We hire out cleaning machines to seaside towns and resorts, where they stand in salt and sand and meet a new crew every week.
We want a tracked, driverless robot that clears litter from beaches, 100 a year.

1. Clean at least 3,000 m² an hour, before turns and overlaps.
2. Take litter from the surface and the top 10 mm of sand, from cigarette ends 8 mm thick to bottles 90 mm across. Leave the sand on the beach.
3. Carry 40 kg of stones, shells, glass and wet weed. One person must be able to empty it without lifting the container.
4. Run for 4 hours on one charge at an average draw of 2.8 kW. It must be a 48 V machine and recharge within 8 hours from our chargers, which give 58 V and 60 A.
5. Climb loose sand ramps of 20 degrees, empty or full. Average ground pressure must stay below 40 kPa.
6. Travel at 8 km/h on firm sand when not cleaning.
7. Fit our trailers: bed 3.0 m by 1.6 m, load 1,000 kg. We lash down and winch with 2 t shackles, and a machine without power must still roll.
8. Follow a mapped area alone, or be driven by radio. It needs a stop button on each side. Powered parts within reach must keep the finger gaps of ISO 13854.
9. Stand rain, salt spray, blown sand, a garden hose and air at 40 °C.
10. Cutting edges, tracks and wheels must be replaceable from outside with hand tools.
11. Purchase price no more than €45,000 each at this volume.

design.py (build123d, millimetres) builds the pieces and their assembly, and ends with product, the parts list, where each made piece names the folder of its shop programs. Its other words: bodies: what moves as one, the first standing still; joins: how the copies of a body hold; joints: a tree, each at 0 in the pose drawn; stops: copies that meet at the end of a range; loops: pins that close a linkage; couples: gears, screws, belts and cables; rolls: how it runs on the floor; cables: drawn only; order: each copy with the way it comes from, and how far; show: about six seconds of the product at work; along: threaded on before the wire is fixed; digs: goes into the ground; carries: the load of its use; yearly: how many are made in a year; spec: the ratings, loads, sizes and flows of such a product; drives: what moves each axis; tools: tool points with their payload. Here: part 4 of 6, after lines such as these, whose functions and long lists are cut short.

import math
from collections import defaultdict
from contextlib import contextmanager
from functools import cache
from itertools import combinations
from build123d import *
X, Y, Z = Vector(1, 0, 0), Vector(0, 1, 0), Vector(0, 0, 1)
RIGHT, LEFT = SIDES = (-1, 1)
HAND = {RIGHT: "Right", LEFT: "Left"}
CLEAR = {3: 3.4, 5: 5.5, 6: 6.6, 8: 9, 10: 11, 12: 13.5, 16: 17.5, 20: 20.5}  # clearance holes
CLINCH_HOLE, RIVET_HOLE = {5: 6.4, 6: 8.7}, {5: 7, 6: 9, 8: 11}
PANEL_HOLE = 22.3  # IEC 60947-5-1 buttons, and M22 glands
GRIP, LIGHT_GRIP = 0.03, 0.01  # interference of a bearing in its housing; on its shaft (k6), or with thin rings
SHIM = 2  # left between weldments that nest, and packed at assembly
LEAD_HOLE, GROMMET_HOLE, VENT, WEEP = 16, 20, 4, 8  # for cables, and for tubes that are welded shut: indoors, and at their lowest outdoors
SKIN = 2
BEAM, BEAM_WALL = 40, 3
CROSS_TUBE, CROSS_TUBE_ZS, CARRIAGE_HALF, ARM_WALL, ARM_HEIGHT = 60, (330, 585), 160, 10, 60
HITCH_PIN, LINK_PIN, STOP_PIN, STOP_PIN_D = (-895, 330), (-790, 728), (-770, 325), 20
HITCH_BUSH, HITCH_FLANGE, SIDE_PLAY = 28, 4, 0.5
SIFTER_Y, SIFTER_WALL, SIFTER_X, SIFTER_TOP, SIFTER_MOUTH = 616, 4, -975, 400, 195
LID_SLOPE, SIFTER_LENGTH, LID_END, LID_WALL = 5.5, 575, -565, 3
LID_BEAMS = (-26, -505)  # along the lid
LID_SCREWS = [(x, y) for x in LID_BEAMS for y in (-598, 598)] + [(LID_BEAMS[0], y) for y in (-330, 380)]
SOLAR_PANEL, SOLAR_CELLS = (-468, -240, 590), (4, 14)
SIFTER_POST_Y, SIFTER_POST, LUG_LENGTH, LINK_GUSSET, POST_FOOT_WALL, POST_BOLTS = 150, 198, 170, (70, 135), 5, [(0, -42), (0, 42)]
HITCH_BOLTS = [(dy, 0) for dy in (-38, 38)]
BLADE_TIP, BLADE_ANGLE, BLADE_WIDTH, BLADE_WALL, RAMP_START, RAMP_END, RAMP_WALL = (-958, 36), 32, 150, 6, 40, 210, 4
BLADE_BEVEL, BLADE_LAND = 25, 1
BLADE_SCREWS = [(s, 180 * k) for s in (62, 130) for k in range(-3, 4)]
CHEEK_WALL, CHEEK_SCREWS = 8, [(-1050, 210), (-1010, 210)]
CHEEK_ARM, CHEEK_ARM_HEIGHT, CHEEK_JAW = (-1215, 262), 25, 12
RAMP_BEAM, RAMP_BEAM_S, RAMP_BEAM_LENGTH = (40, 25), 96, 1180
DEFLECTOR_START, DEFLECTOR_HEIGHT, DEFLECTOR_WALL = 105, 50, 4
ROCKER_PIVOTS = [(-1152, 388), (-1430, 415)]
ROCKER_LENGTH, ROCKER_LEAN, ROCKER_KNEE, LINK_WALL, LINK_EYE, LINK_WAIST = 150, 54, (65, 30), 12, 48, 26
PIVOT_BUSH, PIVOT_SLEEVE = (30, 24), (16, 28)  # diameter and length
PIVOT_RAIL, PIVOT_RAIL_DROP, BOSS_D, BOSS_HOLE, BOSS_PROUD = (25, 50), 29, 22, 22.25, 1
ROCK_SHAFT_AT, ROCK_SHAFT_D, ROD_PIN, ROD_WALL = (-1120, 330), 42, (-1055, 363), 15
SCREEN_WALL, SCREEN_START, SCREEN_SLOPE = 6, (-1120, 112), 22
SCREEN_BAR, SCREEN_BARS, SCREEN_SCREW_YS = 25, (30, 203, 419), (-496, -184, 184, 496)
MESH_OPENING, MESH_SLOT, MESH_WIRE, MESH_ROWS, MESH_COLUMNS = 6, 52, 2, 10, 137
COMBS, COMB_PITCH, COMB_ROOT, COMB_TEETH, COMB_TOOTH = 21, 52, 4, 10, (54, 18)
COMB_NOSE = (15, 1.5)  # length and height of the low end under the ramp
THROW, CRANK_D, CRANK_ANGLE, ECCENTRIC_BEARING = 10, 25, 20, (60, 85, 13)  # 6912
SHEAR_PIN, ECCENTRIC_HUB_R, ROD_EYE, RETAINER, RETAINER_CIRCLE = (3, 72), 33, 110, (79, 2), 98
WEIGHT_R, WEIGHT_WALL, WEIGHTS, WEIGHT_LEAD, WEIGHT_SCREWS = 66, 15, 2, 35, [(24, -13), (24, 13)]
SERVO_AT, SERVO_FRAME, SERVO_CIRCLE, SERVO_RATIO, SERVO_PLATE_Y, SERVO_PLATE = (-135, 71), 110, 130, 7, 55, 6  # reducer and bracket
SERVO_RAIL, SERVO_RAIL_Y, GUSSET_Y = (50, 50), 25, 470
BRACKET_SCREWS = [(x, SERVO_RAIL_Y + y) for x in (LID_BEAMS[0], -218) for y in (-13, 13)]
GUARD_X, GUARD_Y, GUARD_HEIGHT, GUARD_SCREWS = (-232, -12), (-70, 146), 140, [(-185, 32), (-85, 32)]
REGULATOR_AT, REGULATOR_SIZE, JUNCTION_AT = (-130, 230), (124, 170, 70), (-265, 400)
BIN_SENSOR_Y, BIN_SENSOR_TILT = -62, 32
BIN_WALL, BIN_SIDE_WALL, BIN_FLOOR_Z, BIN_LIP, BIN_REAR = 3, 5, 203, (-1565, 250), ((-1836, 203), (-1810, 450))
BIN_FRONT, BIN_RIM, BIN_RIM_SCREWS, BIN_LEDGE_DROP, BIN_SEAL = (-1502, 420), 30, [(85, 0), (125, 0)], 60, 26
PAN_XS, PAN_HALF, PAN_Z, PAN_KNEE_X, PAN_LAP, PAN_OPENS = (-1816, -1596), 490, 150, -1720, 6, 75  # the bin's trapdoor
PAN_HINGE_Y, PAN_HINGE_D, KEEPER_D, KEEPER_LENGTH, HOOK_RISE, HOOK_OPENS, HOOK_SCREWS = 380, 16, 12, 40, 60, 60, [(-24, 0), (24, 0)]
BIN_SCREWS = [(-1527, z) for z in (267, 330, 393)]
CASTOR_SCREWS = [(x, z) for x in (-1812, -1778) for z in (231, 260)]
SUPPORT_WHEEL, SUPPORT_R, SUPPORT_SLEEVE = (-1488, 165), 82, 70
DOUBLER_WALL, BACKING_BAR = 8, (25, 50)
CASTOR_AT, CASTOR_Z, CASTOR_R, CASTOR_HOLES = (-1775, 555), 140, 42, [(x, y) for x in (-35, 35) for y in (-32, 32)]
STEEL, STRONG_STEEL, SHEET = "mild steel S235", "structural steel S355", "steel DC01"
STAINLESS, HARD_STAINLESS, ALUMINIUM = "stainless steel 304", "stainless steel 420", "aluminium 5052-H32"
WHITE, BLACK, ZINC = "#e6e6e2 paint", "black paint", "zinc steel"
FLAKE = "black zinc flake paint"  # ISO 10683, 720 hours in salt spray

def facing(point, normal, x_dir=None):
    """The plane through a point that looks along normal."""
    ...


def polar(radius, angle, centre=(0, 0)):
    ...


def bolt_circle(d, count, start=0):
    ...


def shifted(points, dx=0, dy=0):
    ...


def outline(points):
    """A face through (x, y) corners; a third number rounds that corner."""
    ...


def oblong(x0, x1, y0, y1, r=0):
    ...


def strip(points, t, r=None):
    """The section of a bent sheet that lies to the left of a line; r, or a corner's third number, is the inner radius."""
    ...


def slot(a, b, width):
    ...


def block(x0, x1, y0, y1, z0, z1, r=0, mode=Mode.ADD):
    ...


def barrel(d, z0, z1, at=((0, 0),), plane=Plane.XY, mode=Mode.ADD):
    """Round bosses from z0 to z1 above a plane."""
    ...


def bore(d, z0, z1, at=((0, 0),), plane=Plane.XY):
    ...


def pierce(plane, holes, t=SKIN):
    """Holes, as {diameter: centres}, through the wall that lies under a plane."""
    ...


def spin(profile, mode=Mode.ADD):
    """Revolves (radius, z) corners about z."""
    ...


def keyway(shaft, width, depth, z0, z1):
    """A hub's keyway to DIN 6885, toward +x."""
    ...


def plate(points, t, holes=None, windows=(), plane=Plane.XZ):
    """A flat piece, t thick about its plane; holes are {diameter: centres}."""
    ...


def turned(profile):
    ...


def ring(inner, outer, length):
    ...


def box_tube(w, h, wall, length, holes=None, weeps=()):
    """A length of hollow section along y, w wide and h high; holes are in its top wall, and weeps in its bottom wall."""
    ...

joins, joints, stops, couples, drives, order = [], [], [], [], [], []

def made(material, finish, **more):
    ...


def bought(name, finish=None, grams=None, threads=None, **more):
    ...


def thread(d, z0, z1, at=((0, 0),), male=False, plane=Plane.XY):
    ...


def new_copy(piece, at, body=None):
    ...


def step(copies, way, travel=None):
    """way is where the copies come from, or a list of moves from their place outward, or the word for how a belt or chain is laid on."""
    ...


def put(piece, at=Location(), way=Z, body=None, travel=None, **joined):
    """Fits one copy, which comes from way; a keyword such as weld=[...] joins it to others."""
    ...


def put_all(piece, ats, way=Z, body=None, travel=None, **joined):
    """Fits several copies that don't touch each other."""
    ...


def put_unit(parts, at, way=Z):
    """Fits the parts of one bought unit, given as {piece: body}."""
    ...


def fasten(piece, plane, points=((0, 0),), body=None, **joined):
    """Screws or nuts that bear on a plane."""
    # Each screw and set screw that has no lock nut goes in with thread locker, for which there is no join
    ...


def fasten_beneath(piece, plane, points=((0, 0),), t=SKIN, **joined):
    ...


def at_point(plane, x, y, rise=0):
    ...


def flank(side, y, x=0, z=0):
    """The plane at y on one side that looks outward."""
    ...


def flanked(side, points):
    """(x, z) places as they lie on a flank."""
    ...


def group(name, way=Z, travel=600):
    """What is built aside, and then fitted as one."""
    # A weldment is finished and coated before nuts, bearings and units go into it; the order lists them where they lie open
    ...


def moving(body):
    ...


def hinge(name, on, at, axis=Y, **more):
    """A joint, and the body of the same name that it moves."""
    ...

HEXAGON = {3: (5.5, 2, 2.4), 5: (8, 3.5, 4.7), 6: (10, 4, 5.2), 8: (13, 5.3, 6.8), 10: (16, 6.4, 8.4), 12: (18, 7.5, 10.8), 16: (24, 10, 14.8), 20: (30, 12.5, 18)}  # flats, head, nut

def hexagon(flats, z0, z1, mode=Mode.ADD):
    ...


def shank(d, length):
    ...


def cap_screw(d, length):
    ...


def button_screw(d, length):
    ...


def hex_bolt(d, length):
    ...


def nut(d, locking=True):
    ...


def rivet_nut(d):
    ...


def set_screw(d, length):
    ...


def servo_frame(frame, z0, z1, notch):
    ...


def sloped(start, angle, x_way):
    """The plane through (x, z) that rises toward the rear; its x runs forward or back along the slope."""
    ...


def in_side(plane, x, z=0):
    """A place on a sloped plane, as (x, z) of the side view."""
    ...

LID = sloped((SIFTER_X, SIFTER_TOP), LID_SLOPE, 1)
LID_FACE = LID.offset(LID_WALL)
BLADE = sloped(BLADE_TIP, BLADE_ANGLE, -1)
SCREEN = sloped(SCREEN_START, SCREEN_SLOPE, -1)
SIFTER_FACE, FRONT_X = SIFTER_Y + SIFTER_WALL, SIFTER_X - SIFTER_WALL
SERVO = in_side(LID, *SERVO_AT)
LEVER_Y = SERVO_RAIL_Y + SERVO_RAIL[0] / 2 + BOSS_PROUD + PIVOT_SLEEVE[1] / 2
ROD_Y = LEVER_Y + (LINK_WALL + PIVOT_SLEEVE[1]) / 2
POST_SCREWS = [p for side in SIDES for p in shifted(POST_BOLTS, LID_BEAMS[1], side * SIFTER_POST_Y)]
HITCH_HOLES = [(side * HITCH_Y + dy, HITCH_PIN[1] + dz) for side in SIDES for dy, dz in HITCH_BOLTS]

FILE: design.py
LUG_HOLES = [(LID_BEAMS[1] + BEAM / 2 + LUG_LENGTH - 25 - 42 * k, SIFTER_POST + BEAM / 2) for k in range(3)]


@made(STEEL, WHITE)
def make_sifter_side():
    rear, (x, z) = in_side(LID, -SIFTER_LENGTH), SUPPORT_WHEEL
    corners = [(SIFTER_X, SIFTER_TOP), rear, (rear[0], SIFTER_MOUTH), (x - 30, z - 30, 15), (x + 30, z - 30, 15), (x + 58, z - 7, 20), (-1153, 187), (SIFTER_X, SIFTER_MOUTH)]
    return plate(corners, SIFTER_WALL, {10.3: ROCKER_PIVOTS, CLEAR[8]: CHEEK_SCREWS + BIN_SCREWS, 16.3: [SUPPORT_WHEEL]})


@made(STEEL, WHITE)
def make_side_doubler():
    """Stiffens the side plate behind the support wheel, and carries the bin's threads"""
    (x, z), (edge, top) = SUPPORT_WHEEL, BIN_SCREWS[-1]
    corners = [(x - 26, z - 25, 12), (x + 26, z - 25, 12), (x + 26, z + 110, 20), (edge + 16, z + 170, 30), (edge + 16, top + 16, 8), (edge - 16, top + 16, 8), (edge - 16, z + 26, 12)]
    return plate(corners, DOUBLER_WALL, {8: BIN_SCREWS, 16.3: [SUPPORT_WHEEL]})


@made(STEEL, WHITE)
def make_sifter_front():
    return plate(oblong(-SIFTER_Y, SIFTER_Y, SIFTER_MOUTH, SIFTER_TOP), SIFTER_WALL, {CLEAR[12]: HITCH_HOLES}, plane=Plane.YZ)


@made(STRONG_STEEL, WHITE)
def make_backing_bar():
    """Spreads the hitch's pull over the front wall"""
    depth, height = BACKING_BAR
    return plate(oblong(-GUSSET_Y, GUSSET_Y, -height / 2, height / 2), depth, {12: shifted(HITCH_HOLES, 0, -HITCH_PIN[1])}, plane=Plane.YZ)


def lid_beam(x, wall):
    screws = {6: LID_SCREWS, 8: BRACKET_SCREWS + POST_SCREWS}
    return box_tube(BEAM, BEAM, wall, 2 * SIFTER_Y, {RIVET_HOLE[d]: [(0, y) for along, y in places if along == x] for d, places in screws.items()}, [side * 560 for side in SIDES])


@made(STEEL, WHITE)
def make_front_beam():
    return lid_beam(LID_BEAMS[0], BEAM_WALL)


@made(STRONG_STEEL, WHITE)
def make_rear_beam():
    """Takes the pull of the top links."""
    return lid_beam(LID_BEAMS[1], BEAM_WALL + 1)


@made(STEEL, WHITE)
def make_bar_gusset():
    """Ties the backing bar's end to the front beam"""
    top, low = [in_side(LID, LID_BEAMS[0] + way * BEAM / 2, -BEAM) for way in (1, -1)], HITCH_PIN[1] - BACKING_BAR[1] / 2 - 8
    return plate([(FRONT_X, low), (FRONT_X, top[0][1] - 0.6), top[1], (FRONT_X - BACKING_BAR[0] - 8, low, 6)], DOUBLER_WALL)


RAIL_X, RAIL_LENGTH = sum(LID_BEAMS) / 2, LID_BEAMS[0] - LID_BEAMS[1] - BEAM


def pivot_rail(width, height, drop, pivots, holes=None):
    """Runs from beam to beam, with a boss through both its walls at each pivot; it is deeper than the beams, and drains at its ends."""
    spots = [LID.to_local_coords(Vector(x, 0, z)) for x, z in pivots]
    with BuildPart() as part:
        add(box_tube(width, height, BEAM_WALL, RAIL_LENGTH, holes))
        bore(BOSS_HOLE, -width, width, [(RAIL_X - spot.X, spot.Z + drop) for spot in spots], Plane.YZ)
    return part.part


@made(STEEL, WHITE)
def make_side_rail():
    """Takes the rockers' shaking off the side plate"""
    return pivot_rail(*PIVOT_RAIL, PIVOT_RAIL_DROP, ROCKER_PIVOTS)


@made(STEEL, WHITE)
def make_servo_rail():
    """Carries the servo's bracket and the shaker lever's pivot, so that the rod's force closes within it"""
    holes = [(y - SERVO_RAIL_Y, RAIL_X - x) for x, y in BRACKET_SCREWS[2:]]
    return pivot_rail(*SERVO_RAIL, SERVO_RAIL[1] / 2, ROCKER_PIVOTS[:1], {RIVET_HOLE[8]: holes})


@made(STEEL, WHITE)
def make_post_foot():
    """Closes the lid's notch round a post, and holds the lid down there."""
    half, gap = POST_BOLTS[1][1] + 20, BEAM / 2 + 1
    corners = [(gap, -gap), (gap, -half, 6), (-55, -half, 6), (-55, half, 6), (gap, half, 6), (gap, gap), (-gap, gap, 3), (-gap, -gap, 3)]
    return plate(corners, POST_FOOT_WALL, {CLEAR[8]: POST_BOLTS}, plane=Plane.XY)


@made(STEEL, WHITE)
def make_sifter_post():
    return box_tube(BEAM, BEAM, BEAM_WALL, SIFTER_POST, weeps=[2 * WEEP - SIFTER_POST / 2])


@made(STEEL, WHITE)
def make_sifter_crossbar():
    return box_tube(BEAM, BEAM, BEAM_WALL, 2 * SIFTER_POST_Y + BEAM)


@made(STEEL, WHITE)
def make_link_lug():
    x = LID_BEAMS[1] + BEAM / 2
    return plate([(x, SIFTER_POST - 2), (x + LUG_LENGTH, SIFTER_POST - 2, 18), (x + LUG_LENGTH, SIFTER_POST + BEAM + 2, 18), (x, SIFTER_POST + BEAM + 2)], ARM_WALL, {CLEAR[20]: LUG_HOLES})


@made(STEEL, BLACK)
def make_link_gusset():
    """Props the lug against its post."""
    x, top = LID_BEAMS[1] + BEAM / 2, SIFTER_POST - 2
    return plate([(x - 10, top), (x - 10, top - LINK_GUSSET[1]), (x, top - LINK_GUSSET[1]), (x + LINK_GUSSET[0], top)], DOUBLER_WALL)


@made(STEEL, WHITE)
def make_hitch_pad():
    return plate(oblong(-58, 58, -36, 36, 8), ARM_WALL, {CLEAR[12]: HITCH_BOLTS}, plane=Plane.YZ)


@made(STEEL, WHITE)
def make_hitch_lug():
    x, z = HITCH_PIN
    return plate([(SIFTER_X + ARM_WALL, z - 28), (x + 28, z - 28, 26), (x + 28, z + 28, 26), (SIFTER_X + ARM_WALL, z + 28)], ARM_WALL, {HITCH_BUSH: [HITCH_PIN]})


REGULATOR_FEET = [(x, REGULATOR_SIZE[1] / 2 + 10) for x in (-25, 25)]
SENSOR_KNEE = (LID_END + 4, LID_WALL)
SENSOR_SEAT = at_point(sloped(SENSOR_KNEE, BIN_SENSOR_TILT, 1), -40, 0, LID_WALL)
BIN_SENSOR = Plane(at_point(LID, 0, BIN_SENSOR_Y).location * SENSOR_SEAT.location)


@made(ALUMINIUM, WHITE)
def make_sifter_lid():
    notches = [outline(oblong(LID_END - 10, LID_BEAMS[1] + BEAM / 2 + 6, side * SIFTER_POST_Y - 26, side * SIFTER_POST_Y + 26, 3)) for side in SIDES]
    rod_way = outline(oblong(SERVO_AT[0], LID_BEAMS[0] - BEAM / 2 - 2, ROD_Y - PIVOT_SLEEVE[1] / 2 - 3, ROD_Y + PIVOT_SLEEVE[1] / 2 + 3, 5))
    holes = {CLEAR[6]: LID_SCREWS, CLEAR[8]: BRACKET_SCREWS + POST_SCREWS, RIVET_HOLE[5]: shifted(REGULATOR_FEET, *REGULATOR_AT)}
    return plate(oblong(LID_END, 0, -SIFTER_FACE, SIFTER_FACE, 3), LID_WALL, holes, [*notches, rod_way], Plane.XY)


@made(ALUMINIUM, WHITE)
def make_sensor_bracket():
    """Aims the level sensor past the screen's end at the bin's floor"""
    x, z = SENSOR_KNEE
    with BuildPart() as part:
        extrude(Plane.XZ * strip([polar(62, 180 - BIN_SENSOR_TILT, SENSOR_KNEE), SENSOR_KNEE, (x + 26, z)], LID_WALL, 2 * LID_WALL), 22, both=True)
        pierce(SENSOR_SEAT, {PANEL_HOLE: [(0, 0)]}, LID_WALL)
    return part.part


@bought("flexible solar panel 18 V 50 W with junction box", "#23262c plastic", 1100)
def make_solar_panel():
    x0, x1, half = SOLAR_PANEL
    with BuildPart() as part:
        block(x0, x1, -half, half, 0, 3, 3)
        for k in range(1, SOLAR_CELLS[0]):
            x = x0 + (x1 - x0) * k / SOLAR_CELLS[0]
            block(x - 1.5, x + 1.5, -half, half, 2.2, 3, mode=Mode.SUBTRACT)
        for k in range(1, SOLAR_CELLS[1]):
            y = half * (2 * k / SOLAR_CELLS[1] - 1)
            block(x0, x1, y - 1.5, y + 1.5, 2.2, 3, mode=Mode.SUBTRACT)
        block(JUNCTION_AT[0] - 18, JUNCTION_AT[0] + 18, JUNCTION_AT[1] - 22, JUNCTION_AT[1] + 22, 2, 16, 4)
    return part.part


@bought("solar boost charger 18 V to 54.4 V, 1 A, fused, IP67", "aluminium", 700)
def make_solar_regulator():
    half, end, height = REGULATOR_SIZE[0] / 2, REGULATOR_SIZE[1] / 2, REGULATOR_SIZE[2]
    with BuildPart() as part:
        extrude(Plane.XZ * outline([(-half, 0), (half, 0), (half, height, 8), (-half, height, 8)]), end, both=True)
        for x in (-36, -12, 12, 36):
            block(x - 2, x + 2, -end, end, height - 2, height, mode=Mode.SUBTRACT)
        block(-40, 40, end - 10, end + 19, 0, 3, 4)
        barrel(14, -end - 8, -end, [(-45, 34), (45, 34)], Plane.XZ)
        bore(CLEAR[5], 0, 3, REGULATOR_FEET)
    return part.part


@bought("ultrasonic level sensor M22, 24 V 1 W", "nickel", 70, thread(22, 0, -14, male=True))
def make_bin_sensor():
    return turned([(0, -24), (10, -24), (10, -14), (11, -14), (11, 0), (15, 0), (15, 6), (9, 8), (9, 22), (0, 22)])


# ---------------------------------------------------------------- blade

BLADE_HALF = SIFTER_Y - SHIM - CHEEK_WALL
ROCKER_Y = SIFTER_Y - PIVOT_RAIL[0] - BOSS_PROUD - PIVOT_SLEEVE[1] / 2
SCREEN_Y = ROCKER_Y - PIVOT_SLEEVE[1] / 2 - SCREEN_WALL
RAMP_MOUTH = SCREEN_Y - 8
DEFLECTOR_RUN = Vector(RAMP_END - 4 - DEFLECTOR_START, RAMP_MOUTH - 4 - BLADE_HALF)
SAND = "#8a7a62 paint"


@made("wear steel 450 HB", SAND)
def make_blade(bevelled=True):
    edge = [((BLADE_WALL - BLADE_LAND) / math.tan(math.radians(BLADE_BEVEL)), BLADE_WALL), (0, BLADE_LAND)] if bevelled else [(0, BLADE_WALL)]
    with BuildPart() as part:
        extrude(Plane.XZ * outline([(0, 0), (BLADE_WIDTH, 0), (BLADE_WIDTH, BLADE_WALL), *edge]), BLADE_HALF - 1, both=True)
        bore(CLEAR[8], 0, BLADE_WALL, BLADE_SCREWS)
    return part.part


@made(STEEL, SAND)
def make_blade_ramp():
    """Ends close behind the blade, where the shaken screen takes the sand on."""
    half = [(RAMP_START, BLADE_HALF), (BLADE_WIDTH - 15, BLADE_HALF), (RAMP_END, RAMP_MOUTH, 3)]
    return plate(half + [(c[0], -c[1], *c[2:]) for c in half[::-1]], RAMP_WALL, {CLEAR[8]: BLADE_SCREWS}, plane=Plane.XY)


@made(STEEL, SAND)
def make_ramp_beam():
    """Keeps the ramp straight when the blade strikes a stone"""
    return box_tube(*RAMP_BEAM, BEAM_WALL, RAMP_BEAM_LENGTH)


@made(STEEL, SAND)
def make_deflector():
    """Leads the sand from the blade's end in between the screen's sides, and leaves the blade room to slide out"""
    length, over_blade = DEFLECTOR_RUN.length, BLADE_WALL + 0.5
    step_x = (BLADE_WIDTH + 3 - DEFLECTOR_START) * length / DEFLECTOR_RUN.X
    return plate([(0, over_blade), (step_x, over_blade), (step_x, 0), (length, 0), (length, DEFLECTOR_HEIGHT, 8), (0, DEFLECTOR_HEIGHT)], DEFLECTOR_WALL)


def deflector_place(side):
    run = DEFLECTOR_RUN.normalized()
    return BLADE.location * Pos(DEFLECTOR_START, -side * (BLADE_HALF - DEFLECTOR_WALL / 2 * run.X)) * Rot(0, 0, -side * math.degrees(math.asin(run.Y)))


@made(STEEL, WHITE)
def make_blade_cheek():
    """Its arm, behind the side plate, lies in a fork and takes the blade's moment off the two screws both ways."""
    front, rear, (end, top) = FRONT_X - 1, CHEEK_SCREWS[0][0] - 20, CHEEK_ARM
    step_x, low = front - CHEEK_JAW - 3, top - CHEEK_ARM_HEIGHT
    arm = [(step_x, top, 3), (end, top, 3), (end, low, 3), (end + 2 * CHEEK_JAW, low, 10), (rear, SIFTER_MOUTH, 10)]
    return plate([(front, SIFTER_MOUTH - 1), (step_x, SIFTER_MOUTH - 1, 3), *arm, (rear, 98, 6), (-1022, 66, 6), (front, 44, 3)], CHEEK_WALL, {8: CHEEK_SCREWS})


@made(STEEL, WHITE)
def make_cheek_stop():
    """A fork for the cheek's arm, welded with the cheek in place"""
    (x, z), back, play = CHEEK_ARM, 18, 0.3
    low = z - CHEEK_ARM_HEIGHT - play
    corners = [(x - back, z + back, 6), (x - back, low - back, 6), (x + CHEEK_JAW, low - back), (x + CHEEK_JAW, low, 1), (x - 2, low, 2), (x - 2, z, 2), (x + 40, z, 2), (x + 40, z + back, 6)]
    return plate(corners, CHEEK_WALL + SHIM)


def shim(screws):
    """A packing strip under a row of screws."""
    (x0, z0), (x1, z1) = screws[0], screws[-1]
    return plate(oblong(x0 - 12, x1 + 12, z0 - 12, z1 + 12, 3), SHIM, {CLEAR[8]: screws})


@made(STAINLESS, "stainless steel")
def make_cheek_shim():
    """Picked from 1 to 4 thick to fill the gap"""
    return shim(CHEEK_SCREWS)


# ---------------------------------------------------------------- screen and its linkage

ROCKER_FEET = [polar(ROCKER_LENGTH, -90 - ROCKER_LEAN, pivot) for pivot in ROCKER_PIVOTS]
ECCENTRIC = polar(THROW, CRANK_ANGLE, SERVO)
ROD_LENGTH = math.dist(ECCENTRIC, ROD_PIN)
SCREEN_LENGTH = COMB_TEETH * COMB_TOOTH[0]
COMB_YS = [COMB_PITCH * (k - (COMBS - 1) / 2) for k in range(COMBS)]
CLAMP_WALL, CLAMP_WIDTH, COMB_WALL = 2, 20, 2
ECCENTRIC_HUB, ECCENTRIC_END, ECCENTRIC_BORE, CLIP_GROOVE, CLIP_WIDTH = 12, 12, CRANK_D + 0.03, 57, 2
ECCENTRIC_BACK = ECCENTRIC_BEARING[2] / 2 + ECCENTRIC_HUB
SHEAR_PIN_Z = ECCENTRIC_HUB / 2 - ECCENTRIC_BACK
ROD_FACE, RETAINER_SCREWS = ECCENTRIC_BEARING[2] / 2 - 0.05, bolt_circle(RETAINER_CIRCLE, 4, 45)  # the outer ring stands a little proud


@made(STAINLESS, "stainless steel")
def make_screen_side():
    """Its nose is low, to pass under the ramp; it rises to an ear for each rocker."""
    low, step_s, top, ear = -SCREEN_BAR - 3, SCREEN_BARS[-1] + 16, 55, 20
    (front_s, front_n), (rear_s, rear_n) = ((p.X, p.Z) for p in (SCREEN.to_local_coords(Vector(x, 0, z)) for x, z in ROCKER_FEET))
    keel = [(0, -3, 2), (SCREEN_BARS[0] - 16, low, 4), (SCREEN_BARS[0] + 16, low, 4), (SCREEN_BARS[0] + 50, -6, 20), (SCREEN_BARS[1] - 70, -6, 20), (SCREEN_BARS[1] - 20, low, 10),
            (step_s, low, 6), (step_s + 20, -3, 10), (SCREEN_LENGTH, -3, 2)]
    crest = [(SCREEN_LENGTH, top, 12), (rear_s + ear, rear_n + ear, 15), (rear_s - ear, rear_n + ear, 15), (rear_s - 3 * ear, top, 20), (front_s + 55, top, 25), (front_s + ear, front_n + ear, 15),
             (front_s - ear, front_n + ear, 15), (front_s - 55, top, 25), (62, top, 12), (46, 12, 8), (0, 4, 2)]
    return plate([(*in_side(SCREEN, *c[:2]), *c[2:]) for c in keel + crest], SCREEN_WALL, {10.3: ROCKER_FEET})


@made(STAINLESS, "stainless steel")
def make_screen_bar():
    return box_tube(SCREEN_BAR, SCREEN_BAR, 1.5, 2 * SCREEN_Y, {RIVET_HOLE[5]: [(0, y) for y in SCREEN_SCREW_YS]})


@bought(f"welded stainless mesh, {MESH_OPENING} x {MESH_SLOT} openings, {MESH_WIRE} wire, with edge strips", "stainless steel", material=STAINLESS)
def make_screen_mesh():
    # Its round wires cross in two layers; they are drawn square and in one
    along, across = MESH_SLOT + MESH_WIRE, MESH_OPENING + MESH_WIRE
    corners = [(MESH_WIRE + row * along, (column - MESH_COLUMNS / 2) * across + MESH_WIRE / 2) for row in range(MESH_ROWS) for column in range(MESH_COLUMNS)]
    openings = [Wire.make_polygon([(s, y), (s, y + MESH_OPENING), (s + MESH_SLOT, y + MESH_OPENING), (s + MESH_SLOT, y)]) for s, y in corners]
    with BuildPart() as part:
        extrude(Face(outline(oblong(0, MESH_ROWS * along + MESH_WIRE, 2 - SCREEN_Y, SCREEN_Y - 2)).outer_wire(), openings), MESH_WIRE, dir=Z, clean=False)
    return part.part


@made(STAINLESS, "stainless steel")
def make_mesh_clamp():
    return plate(oblong(-CLAMP_WIDTH / 2, CLAMP_WIDTH / 2, 20 - SCREEN_Y, SCREEN_Y - 20, 3), CLAMP_WALL, {CLEAR[5]: [(0, y) for y in SCREEN_SCREW_YS]}, plane=Plane.XY)


@made(STAINLESS, "stainless steel")
def make_screen_comb():
    """Its teeth chock cans and bottles, and push them on by a tooth at each stroke. The first starts behind a low nose, which clears the ramp at the top of the stroke."""
    (pitch, height), (nose, tip) = COMB_TOOTH, COMB_NOSE
    teeth = [(0, tip), (nose, COMB_ROOT), (pitch, COMB_ROOT + height * (pitch - nose) / pitch, 0.5)]
    teeth += [corner for k in range(1, COMB_TEETH) for corner in ((k * pitch, COMB_ROOT), ((k + 1) * pitch, COMB_ROOT + height, 0.5))]
    notches = [outline(oblong(s - CLAMP_WIDTH / 2 - 0.2, s + CLAMP_WIDTH / 2 + 0.2, -1, CLAMP_WALL)) for s in SCREEN_BARS]
    return plate([(0, 0), *teeth, (SCREEN_LENGTH, 0)], COMB_WALL, windows=notches)


def link(eyes, holes, knee=None):
    """A flat link through its eyes, as (centre, diameter): two are joined by a waist, which may have a knee, and three by a web."""
    centres = [centre for centre, _ in eyes]
    runs = [(centres[0], knee), (knee, centres[1])] if knee else list(combinations(centres, 2))
    with BuildPart() as part:
        with BuildSketch(Plane.XZ):
            for centre, d in eyes:
                with Locations(centre):
                    Circle(d / 2)
            for a, b in runs:
                add(slot(a, b, LINK_WAIST))
            if len(eyes) == 3:
                add(outline(centres))
            for centre, d in zip(centres, holes):
                with Locations(centre):
                    Circle(d / 2, mode=Mode.SUBTRACT)
        extrude(amount=LINK_WALL / 2, both=True)
    return part.part


@made(STEEL, BLACK)
def make_rocker():
    """Its knee clears the rear beam."""
    reach, lean = ROCKER_KNEE
    return link([(ROCKER_PIVOTS[1], LINK_EYE), (ROCKER_FEET[1], LINK_EYE)], [PIVOT_BUSH[0]] * 2, polar(reach, -90 - lean, ROCKER_PIVOTS[1]))

@made(STEEL, BLACK)
def make_front_rocker():
    return link([(ROCKER_PIVOTS[0], LINK_EYE), (ROCKER_FEET[0], LINK_EYE), (ROCK_SHAFT_AT, ROCK_SHAFT_D + 18)], [PIVOT_BUSH[0], PIVOT_BUSH[0], ROCK_SHAFT_D + 0.1])


@made(STEEL, BLACK)
def make_rock_shaft():
    """Makes both front rockers swing with the lever. It carries torque only, and leaves 140 clear over ramp and screen."""
    return ring(ROCK_SHAFT_D - 6, ROCK_SHAFT_D, 2 * ROCKER_Y + LINK_WALL)


@made(STEEL, BLACK)
def make_shaker_lever():
    """Has a pivot of its own, in line with the front rockers', which takes the rod's force off the shaft."""
    return link([(ROCKER_PIVOTS[0], LINK_EYE), (ROD_PIN, 32), (ROCK_SHAFT_AT, ROCK_SHAFT_D + 18)], [PIVOT_BUSH[0], 10, ROCK_SHAFT_D + 0.1])


@made(STEEL, BLACK)
def make_shaker_rod(seated=True):
    """The retainer clamps the bearing's outer ring against the shoulder in its big eye."""
    with BuildPart() as part:
        with BuildSketch(Plane.XY.offset(ROD_FACE)):
            Circle(ROD_EYE / 2)
            add(slot((0, 0), (ROD_LENGTH, 0), LINK_WAIST))
            Circle(RETAINER[0] / 2, mode=Mode.SUBTRACT)
            with Locations((ROD_LENGTH, 0)):
                Circle(LINK_EYE / 2 + 2)
                Circle(PIVOT_BUSH[0] / 2, mode=Mode.SUBTRACT)
        extrude(amount=-ROD_WALL)
        bore(5, ROD_FACE - ROD_WALL, ROD_FACE, RETAINER_SCREWS)
        if seated:
            bore(ECCENTRIC_BEARING[1] - LIGHT_GRIP, -ECCENTRIC_BEARING[2] / 2, ROD_FACE)
    return part.part


@made(STAINLESS, "stainless steel")
def make_bearing_retainer():
    with BuildPart() as part:
        add(ring(RETAINER[0], ROD_EYE, RETAINER[1]))
        bore(CLEAR[5], 0, RETAINER[1], RETAINER_SCREWS)
    return part.part


RUBBER_BUSH = "bonded rubber torsion bush 10 x 30 x 24/28, 2.5 kN lasting and 7 kN in a shock, 15 degrees each way"  # nothing slides in it, so sand can't wear it


def sleeve_line(grow=0):
    """The sleeve's outside, with the bulge that the rubber is bonded round."""
    r, half = PIVOT_SLEEVE[0] / 2 + grow, PIVOT_BUSH[1] / 2
    return [(r, half), (r, 4 + grow), (r + 2, 4 + grow), (r + 2, -4 - grow), (r, -4 - grow), (r, -half)]


@bought(RUBBER_BUSH, "black rubber", 40, material=STEEL)
def make_pivot_bush():
    r, half = PIVOT_BUSH[0] / 2 + 0.03, PIVOT_BUSH[1] / 2
    return turned([(r - 0.5, -half), (r, 1 - half), (r, half - 1), (r - 0.5, half), *sleeve_line(0.05)])


@bought(RUBBER_BUSH, ZINC, 27, material=STEEL)
def make_pivot_sleeve():
    r, half = PIVOT_SLEEVE[0] / 2, PIVOT_SLEEVE[1] / 2
    return turned([(r, -half), (5.05, -half), (5.05, half), (r, half), *sleeve_line()[1:-1]])


def boss(width):
    """Welded to both walls of a rail, and bears the clamp of its pivot's screw."""
    return ring(10.3, BOSS_D, width + BOSS_PROUD)


@made(STEEL, WHITE)
def make_pivot_boss():
    return boss(PIVOT_RAIL[0])


@made(STEEL, WHITE)
def make_lever_boss():
    return boss(SERVO_RAIL[0])


def eccentric_blank():
    seat, half = (ECCENTRIC_BEARING[0] + LIGHT_GRIP) / 2, ECCENTRIC_BEARING[2] / 2
    groove = [(seat, half), (CLIP_GROOVE / 2, half), (CLIP_GROOVE / 2, half + CLIP_WIDTH + 0.15), (seat, half + CLIP_WIDTH + 0.15)]  # DIN 471
    return turned([(0, -half - ECCENTRIC_HUB), (ECCENTRIC_HUB_R, -half - ECCENTRIC_HUB), (ECCENTRIC_HUB_R, -half), (seat, -half), *groove, (seat, ECCENTRIC_END - 0.8), (seat - 0.8, ECCENTRIC_END), (0, ECCENTRIC_END)])


@made("steel C45", ZINC)
def make_eccentric():
    with BuildPart() as part:
        add(Pos(THROW, 0) * eccentric_blank())
        bore(ECCENTRIC_BORE, -ECCENTRIC_BACK, ECCENTRIC_END)
        bore(SHEAR_PIN[0], THROW - ECCENTRIC_HUB_R - 1, THROW + ECCENTRIC_HUB_R + 1, [(0, SHEAR_PIN_Z)], Plane.YZ)
        bore(8, -ECCENTRIC_BACK, ECCENTRIC_END, WEIGHT_SCREWS)
    return part.part


@bought("shear pin 3 x 72 m6 with a head and an M3 end, C45 normalised", ZINC, threads=thread(3, 8 - SHEAR_PIN[1], -SHEAR_PIN[1], male=True), material="steel C45")
def make_shear_pin():
    """Drives the eccentric, and breaks at 66 N m, 6.6 kN in the rod, when a stone jams the screen."""
    (d, length), (flats, head, _) = SHEAR_PIN, HEXAGON[SHEAR_PIN[0]]
    with BuildPart() as part:
        hexagon(flats, 0, head)
        spin([(0, 0), (d / 2 + LIGHT_GRIP, 0), (d / 2 + LIGHT_GRIP, 9 - length), (d / 2, 8 - length), *shank(d, length)[1:]])
    return part.part


@made(STEEL, BLACK)
def make_counterweight():
    """Swings against the screen; the pair takes a fifth off its shaking force."""
    with BuildPart() as part:
        with BuildSketch():
            Circle(WEIGHT_R)
            add(Rot(0, 0, WEIGHT_LEAD) * outline(oblong(-WEIGHT_R, -6, -WEIGHT_R, WEIGHT_R)), mode=Mode.SUBTRACT)
        extrude(amount=WEIGHT_WALL)
        bore(CLEAR[8], 0, WEIGHT_WALL, WEIGHT_SCREWS)
    return part.part


@bought("circlip DIN 471, 60 x 2", FLAKE, material="spring steel", flexible=True)
def make_circlip():
    with BuildPart() as part:
        add(ring(CLIP_GROOVE, CLIP_GROOVE + 10, CLIP_WIDTH))
        block(0, CLIP_GROOVE, -3, 3, 0, CLIP_WIDTH, mode=Mode.SUBTRACT)
    return part.part


CRANK_BEARING = "sealed ball bearing 6912-2RS C3, 60 x 85 x 13"  # both rings are pressed


@bought(CRANK_BEARING, "steel", 115, material="bearing steel 100Cr6")
def make_rod_bearing_outer():
    return ring(68.6, *ECCENTRIC_BEARING[1:])


@bought(CRANK_BEARING, "steel", 75, material="bearing steel 100Cr6")
def make_rod_bearing_inner():
    return ring(ECCENTRIC_BEARING[0], 68, ECCENTRIC_BEARING[2])


# ---------------------------------------------------------------- screen drive

SERVO_REDUCER, SERVO_REDUCER_LENGTH = "planetary reducer 90, 7:1, 80 N m, IP65, cross-drilled output in tapered rollers for 3 kN", 75
SERVO_SCREWS, SERVO_REDUCER_SCREWS = bolt_circle(SERVO_CIRCLE, 4, 45), bolt_circle(100, 4, 45)
SERVO_MOTOR, SERVO_BODY, SERVO_END = "brushless servo motor 110, 48 V 1.2 kW 3000 rpm, 4 N m, IP65, with 2500-line encoder", 135, 185
SERVO_SUN_SCREW = 23 - SERVO_REDUCER_LENGTH


@bought(SERVO_REDUCER, "aluminium", 2100, thread(6, 0, -14, SERVO_REDUCER_SCREWS) + thread(8, -SERVO_REDUCER_LENGTH, 16 - SERVO_REDUCER_LENGTH, SERVO_SCREWS))
def make_servo_reducer_case():
    half, end = SERVO_FRAME / 2, -SERVO_REDUCER_LENGTH
    with BuildPart() as part:
        barrel(90, end + 18, -16)
        block(-45, 45, -45, 45, -16, 0, 6)
        barrel(60, 0, 4)
        block(-half, half, -half, half, end, end + 18, 4)
        bore(36.2, end, 4)
        bore(95.05, end, end + 4)
        bore(6, -14, 0, SERVO_REDUCER_SCREWS)
        bore(8, end, end + 16, SERVO_SCREWS)
        bore(8, 0, half, [(0, SERVO_SUN_SCREW)], Plane.YZ)
    return part.part


@bought(SERVO_REDUCER, "steel", 550)
def make_servo_reducer_output():
    seat, end = ROD_Y - ECCENTRIC_END - SERVO_PLATE_Y, ROD_Y + ECCENTRIC_BACK - 0.5 - SERVO_PLATE_Y
    r = CRANK_D / 2
    with BuildPart() as part:
        spin([(0, -36), (18, -36), (18, seat), (r, seat), (r, end - 1), (r - 1, end), (0, end)])
        bore(SHEAR_PIN[0] + 2 * LIGHT_GRIP, -r, r, [(0, ROD_Y - SHEAR_PIN_Z - SERVO_PLATE_Y)], Plane.YZ)
    return part.part


@bought(SERVO_REDUCER, "steel", 200, thread(5, 12.3, 18, [(0, SERVO_SUN_SCREW)], plane=Plane.YZ))
def make_servo_reducer_sun():
    with BuildPart() as part:
        barrel(36, 5 - SERVO_REDUCER_LENGTH, -36.5)
        bore(19, -SERVO_REDUCER_LENGTH, -42)
        keyway(19, 6, 2.8, -SERVO_REDUCER_LENGTH, -42)
        bore(5, 0, 18, [(0, SERVO_SUN_SCREW)], Plane.YZ)
    return part.part


@bought(SERVO_MOTOR, "aluminium", 3900)
def make_servo_stator():
    half = SERVO_FRAME / 2
    with BuildPart() as part:
        block(-half, half, -half, half, -12, 0, 4)
        servo_frame(SERVO_FRAME, -SERVO_BODY, -12, 30)
        barrel(95, 0, 3)
        bore(20.1, -SERVO_BODY, 3)
        bore(57, 18 - SERVO_BODY, -22)
        bore(CLEAR[8], -12, 0, SERVO_SCREWS)
    return part.part


@bought(SERVO_MOTOR, "steel", 1500)
def make_servo_rotor():
    with BuildPart() as part:
        spin([(0, 32), (8.5, 32), (9.5, 31), (9.5, 4), (10, 4), (10, -22.2), (28, -22.2), (28, 18.2 - SERVO_BODY), (10, 18.2 - SERVO_BODY), (10, -SERVO_BODY - 20), (0, -SERVO_BODY - 20)])
        block(7, 12, -3, 3, 8, 30)
    return part.part


@bought(SERVO_MOTOR, "black plastic", 400)
def make_servo_encoder():
    with BuildPart() as part:
        servo_frame(SERVO_FRAME, 14 - SERVO_END, -SERVO_BODY, 28)
        spin([(0, -SERVO_END), (43, -SERVO_END, 6), (45, 14 - SERVO_END), (0, 14 - SERVO_END)])
        barrel(24, SERVO_FRAME / 2, SERVO_FRAME / 2 + 30, [(0, -SERVO_BODY - 18)], Plane.YZ)
        bore(21, -SERVO_BODY - 22, -SERVO_BODY)
    return part.part


SERVO_PLUG = (SERVO_FRAME / 2 + 30, SERVO_FRAME / 2 + 75)


@bought(SERVO_MOTOR, "#f05a20 plastic", 40)
def make_servo_plug():
    start, end = SERVO_PLUG
    with BuildPart() as part:
        profile = outline([(start, 0), (end, 0), (end, 7.5), (start + 20, 8), (start + 12, 12), (start, 12)])
        revolve(Pos(0, 0, -SERVO_BODY - 18) * profile, Axis((0, 0, -SERVO_BODY - 18), X))
    return part.part


@made(STEEL, WHITE)
def make_servo_bracket():
    """Screwed through the lid to beam and rail; the guard screws to its top"""
    rear, front, outer = GUARD_X[0] + SKIN, GUARD_X[1] - SKIN, SERVO_PLATE_Y + SERVO_PLATE
    near, far = GUARD_SCREWS[0][0] - 16, GUARD_SCREWS[1][0] + 16
    with BuildPart() as part:
        extrude(Plane.YZ.offset(rear) * strip([(0, 0), (outer, 0), (outer, GUARD_HEIGHT), (15, GUARD_HEIGHT)], SERVO_PLATE, 8), front - rear, dir=X)
        for edge, top in ((rear, near), (front, far)):
            extrude(Plane.XZ * outline([(edge, 30), (top, 115), (top, GUARD_HEIGHT), (edge, GUARD_HEIGHT)]), outer, dir=Y, mode=Mode.SUBTRACT)
        pierce(flank(LEFT, outer, SERVO_AT[0], SERVO_AT[1] - LID_WALL), {60.4: [(0, 0)], CLEAR[6]: SERVO_REDUCER_SCREWS}, SERVO_PLATE)
        pierce(Plane.XY.offset(SERVO_PLATE), {CLEAR[8]: BRACKET_SCREWS}, SERVO_PLATE)
        pierce(Plane.XY.offset(GUARD_HEIGHT), {8: GUARD_SCREWS}, SERVO_PLATE)
    return part.part


@made(SHEET, WHITE)
def make_crank_guard():
    (rear, front), (right, left) = GUARD_X, GUARD_Y
    with BuildPart() as part:
        extrude(Plane.XZ.offset(-right) * strip([(rear, 0), (rear, GUARD_HEIGHT), (front, GUARD_HEIGHT), (front, 0)], SKIN), left - right, dir=Y)
        pierce(Plane.XY.offset(GUARD_HEIGHT + SKIN), {CLEAR[8]: GUARD_SCREWS})
    return part.part


def guard_end(x, width, height):
    """With a window that leaves 3 round what stands in it."""
    rear, front = GUARD_X[0] - SKIN, GUARD_X[1] + SKIN
    corners = [(front, 0), (front, GUARD_HEIGHT + SKIN, 2 * SKIN), (rear, GUARD_HEIGHT + SKIN, 2 * SKIN), (rear, 0)]
    return plate(corners, SKIN, windows=[outline(oblong(x - width / 2 - 3, x + width / 2 + 3, -10, height + 3, 4))])


@made(SHEET, WHITE)
def make_guard_end():
    return guard_end(REGULATOR_AT[0], REGULATOR_SIZE[0], REGULATOR_SIZE[2])


@made(SHEET, WHITE)
def make_guard_collar():
    return guard_end(SERVO_AT[0], SERVO_FRAME, SERVO_AT[1] - LID_WALL + SERVO_FRAME / 2)


# ---------------------------------------------------------------- bin and wheels

CASTOR_WALL, BIN_HALF = 8, SIFTER_FACE + SHIM
BIN_CORNER = (BIN_REAR[1][0] - BIN_WALL, BIN_REAR[1][1] + BIN_WALL)
PAN_FRONT_X, LIP_Z = PAN_XS[1] + PAN_LAP, BIN_FLOOR_Z - BIN_WALL
PAN_HINGE, KEEPER_AT = (PAN_FRONT_X + PAN_HINGE_D / 2 + 1, BIN_FLOOR_Z - PAN_HINGE_D / 2 - 1), (PAN_XS[0] - 5, LIP_Z - KEEPER_D / 2)
PAN_LINE = [(PAN_XS[0] - 24, LIP_Z), (PAN_XS[0] - 2, LIP_Z), (PAN_KNEE_X, PAN_Z), (PAN_FRONT_X, PAN_Z), (PAN_FRONT_X, BIN_FLOOR_Z)]
UP_BIN = Vector(BIN_REAR[1][0] - BIN_REAR[0][0], 0, BIN_REAR[1][1] - BIN_REAR[0][1]).normalized()
HOOK = facing(Vector(BIN_REAR[0][0], 0, BIN_REAR[0][1]) + UP_BIN * HOOK_RISE, UP_BIN.cross(Y), -Y)
BIN_TOP = sloped(BIN_FRONT, math.degrees(math.atan2(BIN_CORNER[1] - BIN_FRONT[1], BIN_FRONT[0] - BIN_CORNER[0])), -1)


@made(ALUMINIUM, "#c8c8c4 paint")
def make_bin_tray():
    """Light, because it hangs furthest behind the tracks."""
    top_x, top_z = BIN_REAR[1]
    line = [(top_x + BIN_RIM, top_z - 3), (top_x, top_z), BIN_REAR[0], (BIN_LIP[0], BIN_FLOOR_Z), BIN_LIP]
    with BuildPart() as part:
        extrude(Plane.XZ * strip(line, BIN_WALL, 2 * BIN_WALL), BIN_HALF, both=True)
        floor = Plane.XY.offset(BIN_FLOOR_Z + BIN_WALL)
        pierce(floor, {CLEAR[8]: [p for side in SIDES for p in shifted(CASTOR_HOLES, CASTOR_AT[0], side * CASTOR_AT[1])]}, BIN_WALL)
        extrude(floor * outline(oblong(*PAN_XS, 2 - PAN_HALF, PAN_HALF - 2, 10)), -BIN_WALL, mode=Mode.SUBTRACT)
        pierce(HOOK, {CLEAR[5]: HOOK_SCREWS}, BIN_WALL)
    return part.part


@made(ALUMINIUM, "#c8c8c4 paint")
def make_bin_pan():
    """Deepens the bin between the castors, and swings down to empty it; its slots let the last sand out"""
    drains = [slot((PAN_KNEE_X + 25, 40 * k), (PAN_XS[1] - 20, 40 * k), 4) for k in range(-11, 12)]
    with BuildPart() as part:
        extrude(Plane.XZ * strip(PAN_LINE, BIN_WALL, 2 * BIN_WALL), PAN_HALF, both=True)
        extrude([Pos(0, 0, PAN_Z) * drain for drain in drains], BIN_WALL, dir=Z, mode=Mode.SUBTRACT)
    return part.part


@made(ALUMINIUM, "#c8c8c4 paint")
def make_pan_end():
    lip, knee, *corners = PAN_LINE
    return plate([(lip[0], BIN_FLOOR_Z), lip, knee, (*corners[0], 9), (*corners[1], 9), corners[2]], BIN_WALL)


@made("aluminium 6061-T6", "#c8c8c4 paint")
def make_pan_keeper():
    """Lies in the hook"""
    return turned([(0, 0), *shank(KEEPER_D, KEEPER_LENGTH)])


PAN_HINGE_UNIT = "weld-on aluminium barrel hinge 16 x 100, with a stainless pin in a nylon bush"


def hinge_half(z0, z1):
    """A barrel along z, with a foot toward +x to weld on."""
    barrel(PAN_HINGE_D, z0, z1)
    block(0, PAN_HINGE_D / 2 + 1, -4, 4, z0, z1)


@bought(PAN_HINGE_UNIT, "#c8c8c4 paint", material="aluminium 6061-T6")
def make_pan_hinge_pin():
    with BuildPart() as part:
        hinge_half(-50, -0.1)
        barrel(8, -0.1, 35)
    return part.part


@bought(PAN_HINGE_UNIT, "#c8c8c4 paint", material="aluminium 6061-T6")
def make_pan_hinge_knuckle():
    with BuildPart() as part:
        hinge_half(0, 50)
        bore(8.1, 0, 38)
    return part.part


PAN_HOOK, HOOK_SEAT, HOOK_WALL = "stainless swing hook with spring detent, 1.5 kN", 6, 6


@bought(PAN_HOOK, "stainless steel", 85, thread(5, 0, HOOK_SEAT - 0.2, HOOK_SCREWS))
def make_hook_base():
    with BuildPart() as part:
        block(-33, 33, -12, 12, 0, HOOK_SEAT - 0.2, 4)
        barrel(10, 2, HOOK_SEAT + HOOK_WALL + 0.2)
        barrel(18, HOOK_SEAT + HOOK_WALL + 0.2, HOOK_SEAT + HOOK_WALL + 3)
        bore(5, 0, HOOK_SEAT, HOOK_SCREWS)
    return part.part


@bought(PAN_HOOK, "stainless steel", 130)
def make_hook_lever():
    """Its throat curves about its pivot, so that the load can't open it."""
    face = HOOK.offset(HOOK_SEAT + HOOK_WALL)
    reach = (face.origin.Z - KEEPER_AT[1] + KEEPER_D / 2) / UP_BIN.Z
    throat = Edge.make_three_point_arc(*(polar(reach - 7, angle) for angle in (-90, -105, -120)))
    with BuildPart() as part:
        with BuildSketch(Plane.XY.offset(HOOK_SEAT)):
            add(outline([(-7, 70, 6), (-13, 0, 30), (-13, -reach - 12, 6), (22, -reach - 12, 14), (22, 20 - reach, 30), (13, 0, 30), (7, 70, 6)]))
            SlotArc(throat, 14, mode=Mode.SUBTRACT)
            Circle(5.05, mode=Mode.SUBTRACT)
        extrude(amount=HOOK_WALL)
    return part.part


@made(ALUMINIUM, WHITE)
def make_bin_side():
    corners = [(*BIN_FRONT, 3), (*BIN_CORNER, 3), (BIN_REAR[0][0] - 5, BIN_FLOOR_Z - 6, 3), (BIN_FRONT[0], BIN_FLOOR_Z - 6, 3)]
    return plate(corners, BIN_SIDE_WALL, {CLEAR[8]: BIN_SCREWS + CASTOR_SCREWS})


@made(ALUMINIUM, WHITE)
def make_bin_rim():
    return plate(oblong(52, 278, -BIN_RIM / 2, BIN_RIM / 2), BIN_WALL, {CLEAR[5]: BIN_RIM_SCREWS}, plane=Plane.XY)


@made(ALUMINIUM, "#c8c8c4 paint")
def make_bin_ledge():
    """Stiffens the rear wall."""
    return plate(oblong(0, BIN_RIM, -BIN_HALF, BIN_HALF), BIN_WALL, plane=Plane.XY)


@made(STAINLESS, "stainless steel")
def make_bin_shim():
    """Picked from 1 to 4 thick to fill the gap"""
    return shim(BIN_SCREWS)


@bought(f"push-on edge seal for 3 sheet with a soft lip {BIN_SEAL} high", "black rubber", material="rubber EPDM")
def make_bin_seal():
    """Closes the gap under the screen, where a metal edge would crush a finger"""
    x, z = BIN_LIP[0] - BIN_WALL / 2, BIN_LIP[1]
    half = [(BIN_WALL / 2 - 0.5, 0), (BIN_WALL / 2 - 0.5, -12), (3.5, -12), (3.5, 2), (1, 4), (1, BIN_SEAL)]
    with BuildPart() as part:
        extrude(Plane.XZ * outline(shifted(half + [(-a, b) for a, b in half[::-1]], x, z)), SIFTER_FACE, both=True)
    return part.part


def castor_bracket(side):
    floor = BIN_FLOOR_Z + BIN_WALL
    line = [(side * (CASTOR_AT[1] - 48), floor), (side * BIN_HALF, floor), (side * BIN_HALF, CASTOR_SCREWS[1][1] + 14)][::side]
    with BuildPart() as part:
        extrude(Plane.YZ.offset(CASTOR_AT[0]) * strip(line, CASTOR_WALL, 12), 48, both=True)
        pierce(Plane.XY.offset(floor + CASTOR_WALL), {8: shifted(CASTOR_HOLES, CASTOR_AT[0], side * CASTOR_AT[1])}, CASTOR_WALL)
        pierce(flank(side, BIN_HALF), {8: flanked(side, CASTOR_SCREWS)}, CASTOR_WALL)
    return part.part


@made(STEEL, WHITE)
def make_right_castor_bracket():
    return castor_bracket(RIGHT)


@made(STEEL, WHITE)
def make_left_castor_bracket():
    return castor_bracket(LEFT)


CASTOR = "fixed castor 84, polyurethane on ball bearings, 120 kg"


@bought(CASTOR, ZINC, 480)
def make_castor_fork():
    top = BIN_FLOOR_Z - CASTOR_Z
    with BuildPart() as part:
        block(-48, 48, -44, 44, top - 4, top, 6)
        for y in (-21, 17.5):
            extrude(Plane.XZ.offset(y) * outline([(-34, top - 4), (-14, -14, 12), (14, -14, 12), (34, top - 4)]), 3.5, dir=-Y)
        barrel(12, -25, 25, plane=Plane.XZ)
        bore(CLEAR[8], top - 4, top, CASTOR_HOLES)
    return part.part


@bought(CASTOR, "#8c2020 rubber", 350)
def make_castor_wheel():
    half = [(6.05, 17.3), (14, 17.3), (16, 10), (28, 10), (30, 16), (CASTOR_R, 16, 5)]
    with BuildPart() as part:
        revolve(outline(half + [(c[0], -c[1], *c[2:]) for c in half[::-1]]), Axis.Y)
    return part.part


WHEEL_UNIT = "solid rubber wheel 164 x 52 on sealed ball bearings, 150 kg"
TYRE = (10, 62)


@bought(WHEEL_UNIT, ZINC, 220)
def make_support_sleeve():
    return turned([(8.05, 0), (16, 0), (16, 9), (12.5, 9), (12.5, 63), (16, 63), (16, SUPPORT_SLEEVE), (8.05, SUPPORT_SLEEVE)])


@bought(WHEEL_UNIT, "#a01c1c paint", 700)
def make_support_rim():
    a, b = TYRE
    return turned([(12.55, a - 0.9), (24, a - 0.9), (27, a + 10), (42, a + 10), (46, a), (48, a), (48, b), (46, b), (42, b - 10), (27, b - 10), (24, b + 0.9), (12.55, b + 0.9)])


@bought(WHEEL_UNIT, "#2c2a26 rubber", 900, material="rubber NR")
def make_support_tyre():
    a, b = TYRE
    with BuildPart() as part:
        spin([(48, a), (SUPPORT_R, a, 14), (SUPPORT_R, b, 14), (48, b)])
        for z, start in ((a, 0), (b - 18, 10)):
            with Locations((0, 0, z + 9)), PolarLocations(SUPPORT_R, 18, start):
                Box(12, 4, 18, mode=Mode.SUBTRACT)
    return part.part


# ---------------------------------------------------------------- building the sifter

def fit_bush(plane, eye, held):
    """A rubber bush, pressed into a link's eye; its sleeve is clamped to the body held."""
    bush, _ = put_unit({"Pivot bush": None, "Pivot sleeve": held}, plane, plane.z_dir)
    joins.append([bush, eye, "press"])


def fit_screen():
    """Screen, rock shaft and rockers, built aside and lifted into the frame behind the ramp."""
    front, loops = hinge("rock shaft", "sifter", (ROCKER_PIVOTS[0][0], 0, ROCKER_PIVOTS[0][1])), []
    hinge("screen", front, (ROCKER_FEET[0][0], 0, ROCKER_FEET[0][1]))
    with group("screen", [Z * -60, X * -115, Z * -500]), moving("screen"):
        bars = [put("Screen bar", at_point(SCREEN, SCREEN_BARS[0], 0, -SCREEN_BAR / 2))]
        walls = [put("Screen side", Pos(0, side * (SCREEN_Y + SCREEN_WALL / 2)), Y * side, weld=bars) for side in SIDES]
        bars += put_all("Screen bar", [at_point(SCREEN, s, 0, -SCREEN_BAR / 2) for s in SCREEN_BARS[1:]], -Z, weld=walls)
        for bar, s in zip(bars, SCREEN_BARS):
            fasten(rivet_nut(5), SCREEN, [(s, y) for y in SCREEN_SCREW_YS], crimp=[bar])
        put("Screen mesh", SCREEN, SCREEN.z_dir)
        with group("comb grid", SCREEN.z_dir):
            combs = put_all("Screen comb", [at_point(SCREEN, 0, y, MESH_WIRE) for y in COMB_YS])
            put_all("Mesh clamp", [at_point(SCREEN, s, 0, MESH_WIRE + CLAMP_WALL / 2) for s in SCREEN_BARS], -SCREEN.z_dir, weld=combs)
        fasten(button_screw(5, 16), SCREEN.offset(MESH_WIRE + CLAMP_WALL), [(s, y) for s in SCREEN_BARS for y in SCREEN_SCREW_YS])
        with group(front), moving(front):
            shaft = put("Rock shaft", flank(RIGHT, -ROCKER_Y - LINK_WALL / 2, *ROCK_SHAFT_AT))
            lever = put("Shaker lever", Pos(0, LEVER_Y), Y, travel=550, weld=[shaft])
            fit_bush(flank(LEFT, LEVER_Y, *ROCKER_PIVOTS[0]), lever, "sifter")
            for side in SIDES:
                rocker = put("Front rocker", Pos(0, side * ROCKER_Y), Y * side, weld=[shaft])
                fit_bush(flank(side, ROCKER_Y, *ROCKER_PIVOTS[0]), rocker, "sifter")
                fit_bush(flank(side, ROCKER_Y, *ROCKER_FEET[0]), rocker, "screen")
        for side in SIDES:
            (x, z), (foot_x, foot_z) = ROCKER_PIVOTS[1], ROCKER_FEET[1]
            rear = hinge(f"{HAND[side].lower()} rocker", "sifter", (x, side * ROCKER_Y, z))
            with group(rear, Y * side), moving(rear):
                rocker = put("Rocker", Pos(0, side * ROCKER_Y))
                fit_bush(flank(side, ROCKER_Y, x, z), rocker, "sifter")
                fit_bush(flank(side, ROCKER_Y, foot_x, foot_z), rocker, "screen")
            loops.append({"between": [rear, "screen"], "at": (foot_x, side * ROCKER_Y, foot_z), "axis": Y})
            outside = flank(side, ROCKER_Y + PIVOT_SLEEVE[1] / 2)
            fasten(button_screw(10, 50), outside, flanked(side, ROCKER_FEET))
            fasten_beneath(nut(10), outside, flanked(side, ROCKER_FEET), PIVOT_SLEEVE[1] + SCREEN_WALL)
    for side in SIDES:
        fasten(cap_screw(10, 70), flank(side, SIFTER_FACE), flanked(side, ROCKER_PIVOTS))
        fasten_beneath(nut(10), flank(side, SIFTER_FACE), flanked(side, ROCKER_PIVOTS), SIFTER_FACE - ROCKER_Y + PIVOT_SLEEVE[1] / 2)
    middle = flank(RIGHT, SERVO_RAIL[0] / 2 - SERVO_RAIL_Y, *ROCKER_PIVOTS[0])
    fasten(cap_screw(10, 90), middle)
    fasten_beneath(nut(10), middle, t=SERVO_RAIL[0] + BOSS_PROUD + PIVOT_SLEEVE[1])
    return loops


def fit_lid():
    with group("sifter lid", [LID.z_dir * 15, LID.x_dir * 600]):
        lid = put("Sifter lid", LID.offset(LID_WALL / 2))
        put("Sensor bracket", at_point(LID, 0, BIN_SENSOR_Y), LID.z_dir, weld=[lid])
        fasten(rivet_nut(5), LID_FACE, shifted(REGULATOR_FEET, *REGULATOR_AT), crimp=[lid])
        put("Solar panel", LID_FACE, LID.z_dir, glue=[lid])
    fasten(cap_screw(6, 16), LID_FACE, LID_SCREWS)
    put_all("Post foot", [at_point(LID_FACE, LID_BEAMS[1], side * SIFTER_POST_Y, POST_FOOT_WALL / 2) for side in SIDES], -LID.x_dir)
    fasten(hex_bolt(8, 25), LID_FACE.offset(POST_FOOT_WALL), POST_SCREWS)
    put("Bin sensor", BIN_SENSOR, [BIN_SENSOR.z_dir * 50, Z * 400])
    fasten_beneath("Panel nut", BIN_SENSOR, t=LID_WALL, travel=42)


def fit_shaker():
    """Gear motor, bracket, eccentric and rod, built aside and lowered onto the lid, above the stream of sand."""
    axis, throw = facing((SERVO[0], SERVO_PLATE_Y, SERVO[1]), Y, LID.x_dir), Vector(ECCENTRIC[0] - SERVO[0], 0, ECCENTRIC[1] - SERVO[1])
    crank, flange = facing((SERVO[0], ROD_Y, SERVO[1]), -Y, throw), axis.offset(-SERVO_REDUCER_LENGTH)
    output, rotor = hinge("screen drive", "sifter", axis.origin, after={"float": 0, "pitch": 0}), hinge("screen rotor", "sifter", flange.offset(-60).origin)
    rod, pin = hinge("screen rod", output, (ECCENTRIC[0], ROD_Y, ECCENTRIC[1])), flank(LEFT, ROD_Y, *ROD_PIN)
    big_eye = facing((ECCENTRIC[0], ROD_Y, ECCENTRIC[1]), -Y, (ROD_PIN[0] - ECCENTRIC[0], 0, ROD_PIN[1] - ECCENTRIC[1]))
    with group("shaker", LID.z_dir):
        reducer = [new_copy("Servo reducer case", axis), new_copy("Servo reducer output", facing(axis.origin, Y, throw), output), new_copy("Servo reducer sun", axis, rotor)]
        step(reducer, Z)
        motor = put_unit({"Servo stator": None, "Servo rotor": rotor, "Servo encoder": None, "Servo plug": None}, flange, -Y)
        fasten_beneath(cap_screw(8, 25), flange, SERVO_SCREWS, 12)
        put(set_screw(5, 5), facing(axis.from_local_coords((17, 0, SERVO_SUN_SCREW)), axis.x_dir), axis.x_dir, rotor, travel=50)
        put("Servo bracket", LID_FACE, Y)
        fasten(cap_screw(6, 16), axis.offset(SERVO_PLATE), SERVO_REDUCER_SCREWS)
        with moving(output):
            with group("crank", Y):
                eccentric = put("Eccentric", crank)
                with group(rod, -Y), moving(rod):
                    eye = put("Shaker rod", big_eye)
                    outer, inner = put_unit({"Rod bearing outer": None, "Rod bearing inner": output}, at_point(crank, THROW, 0, -ECCENTRIC_BEARING[2] / 2), -Y)
                    put("Bearing retainer", big_eye.offset(ECCENTRIC_BEARING[2] / 2), -Y)
                    fasten(button_screw(5, 12), big_eye.offset(ECCENTRIC_BEARING[2] / 2 + RETAINER[1]), RETAINER_SCREWS)
                    fit_bush(pin, eye, "rock shaft")
                joins.extend([[outer, eye, "press"], [inner, eccentric, "press"]])
                put("Circlip", at_point(crank, THROW, 0, ECCENTRIC_BEARING[2] / 2), -Y, travel=12, snap=[eccentric])
            seat = facing(crank.from_local_coords((THROW + ECCENTRIC_HUB_R, 0, SHEAR_PIN_Z)), crank.x_dir, crank.y_dir)
            fasten("Shear pin", seat, travel=SHEAR_PIN[1] + 1, press=[eccentric])
            fasten_beneath(nut(3), seat, t=2 * ECCENTRIC_HUB_R)
            for k in range(1, WEIGHTS + 1):
                put("Counterweight", crank.offset(-ECCENTRIC_BACK - k * WEIGHT_WALL), Y)
            fasten_beneath(cap_screw(8, 45), crank, WEIGHT_SCREWS, ECCENTRIC_BACK + WEIGHTS * WEIGHT_WALL)
    fasten(cap_screw(8, 25), LID_FACE.offset(SERVO_PLATE), BRACKET_SCREWS)
    fasten(cap_screw(10, 40), pin.offset(PIVOT_SLEEVE[1] / 2), body="rock shaft")
    put("Solar regulator", at_point(LID_FACE, *REGULATOR_AT), LID.z_dir)
    fasten(button_screw(5, 16), at_point(LID_FACE, *REGULATOR_AT, 3), REGULATOR_FEET)
    with group("crank guard", LID.z_dir):
        guard = put("Crank guard", LID_FACE)
        for piece, y, side in zip(("Guard collar", "Guard end"), GUARD_Y, SIDES):
            put(piece, at_point(LID_FACE, 0, y + side * SKIN / 2), Y * side, weld=[guard])
    fasten(cap_screw(8, 10), LID_FACE.offset(GUARD_HEIGHT + SKIN), GUARD_SCREWS)
    couples.append({"follows": rotor, "drive": output, "ratio": SERVO_RATIO, "between": [reducer[2], reducer[1]], "unit": True})
    drives.append({"joint": output, "by": motor[:2], "rated": 26, "peak": 75, "speed": 2570})
    return [{"between": [rod, "rock shaft"], "at": pin.origin, "axis": Y}]
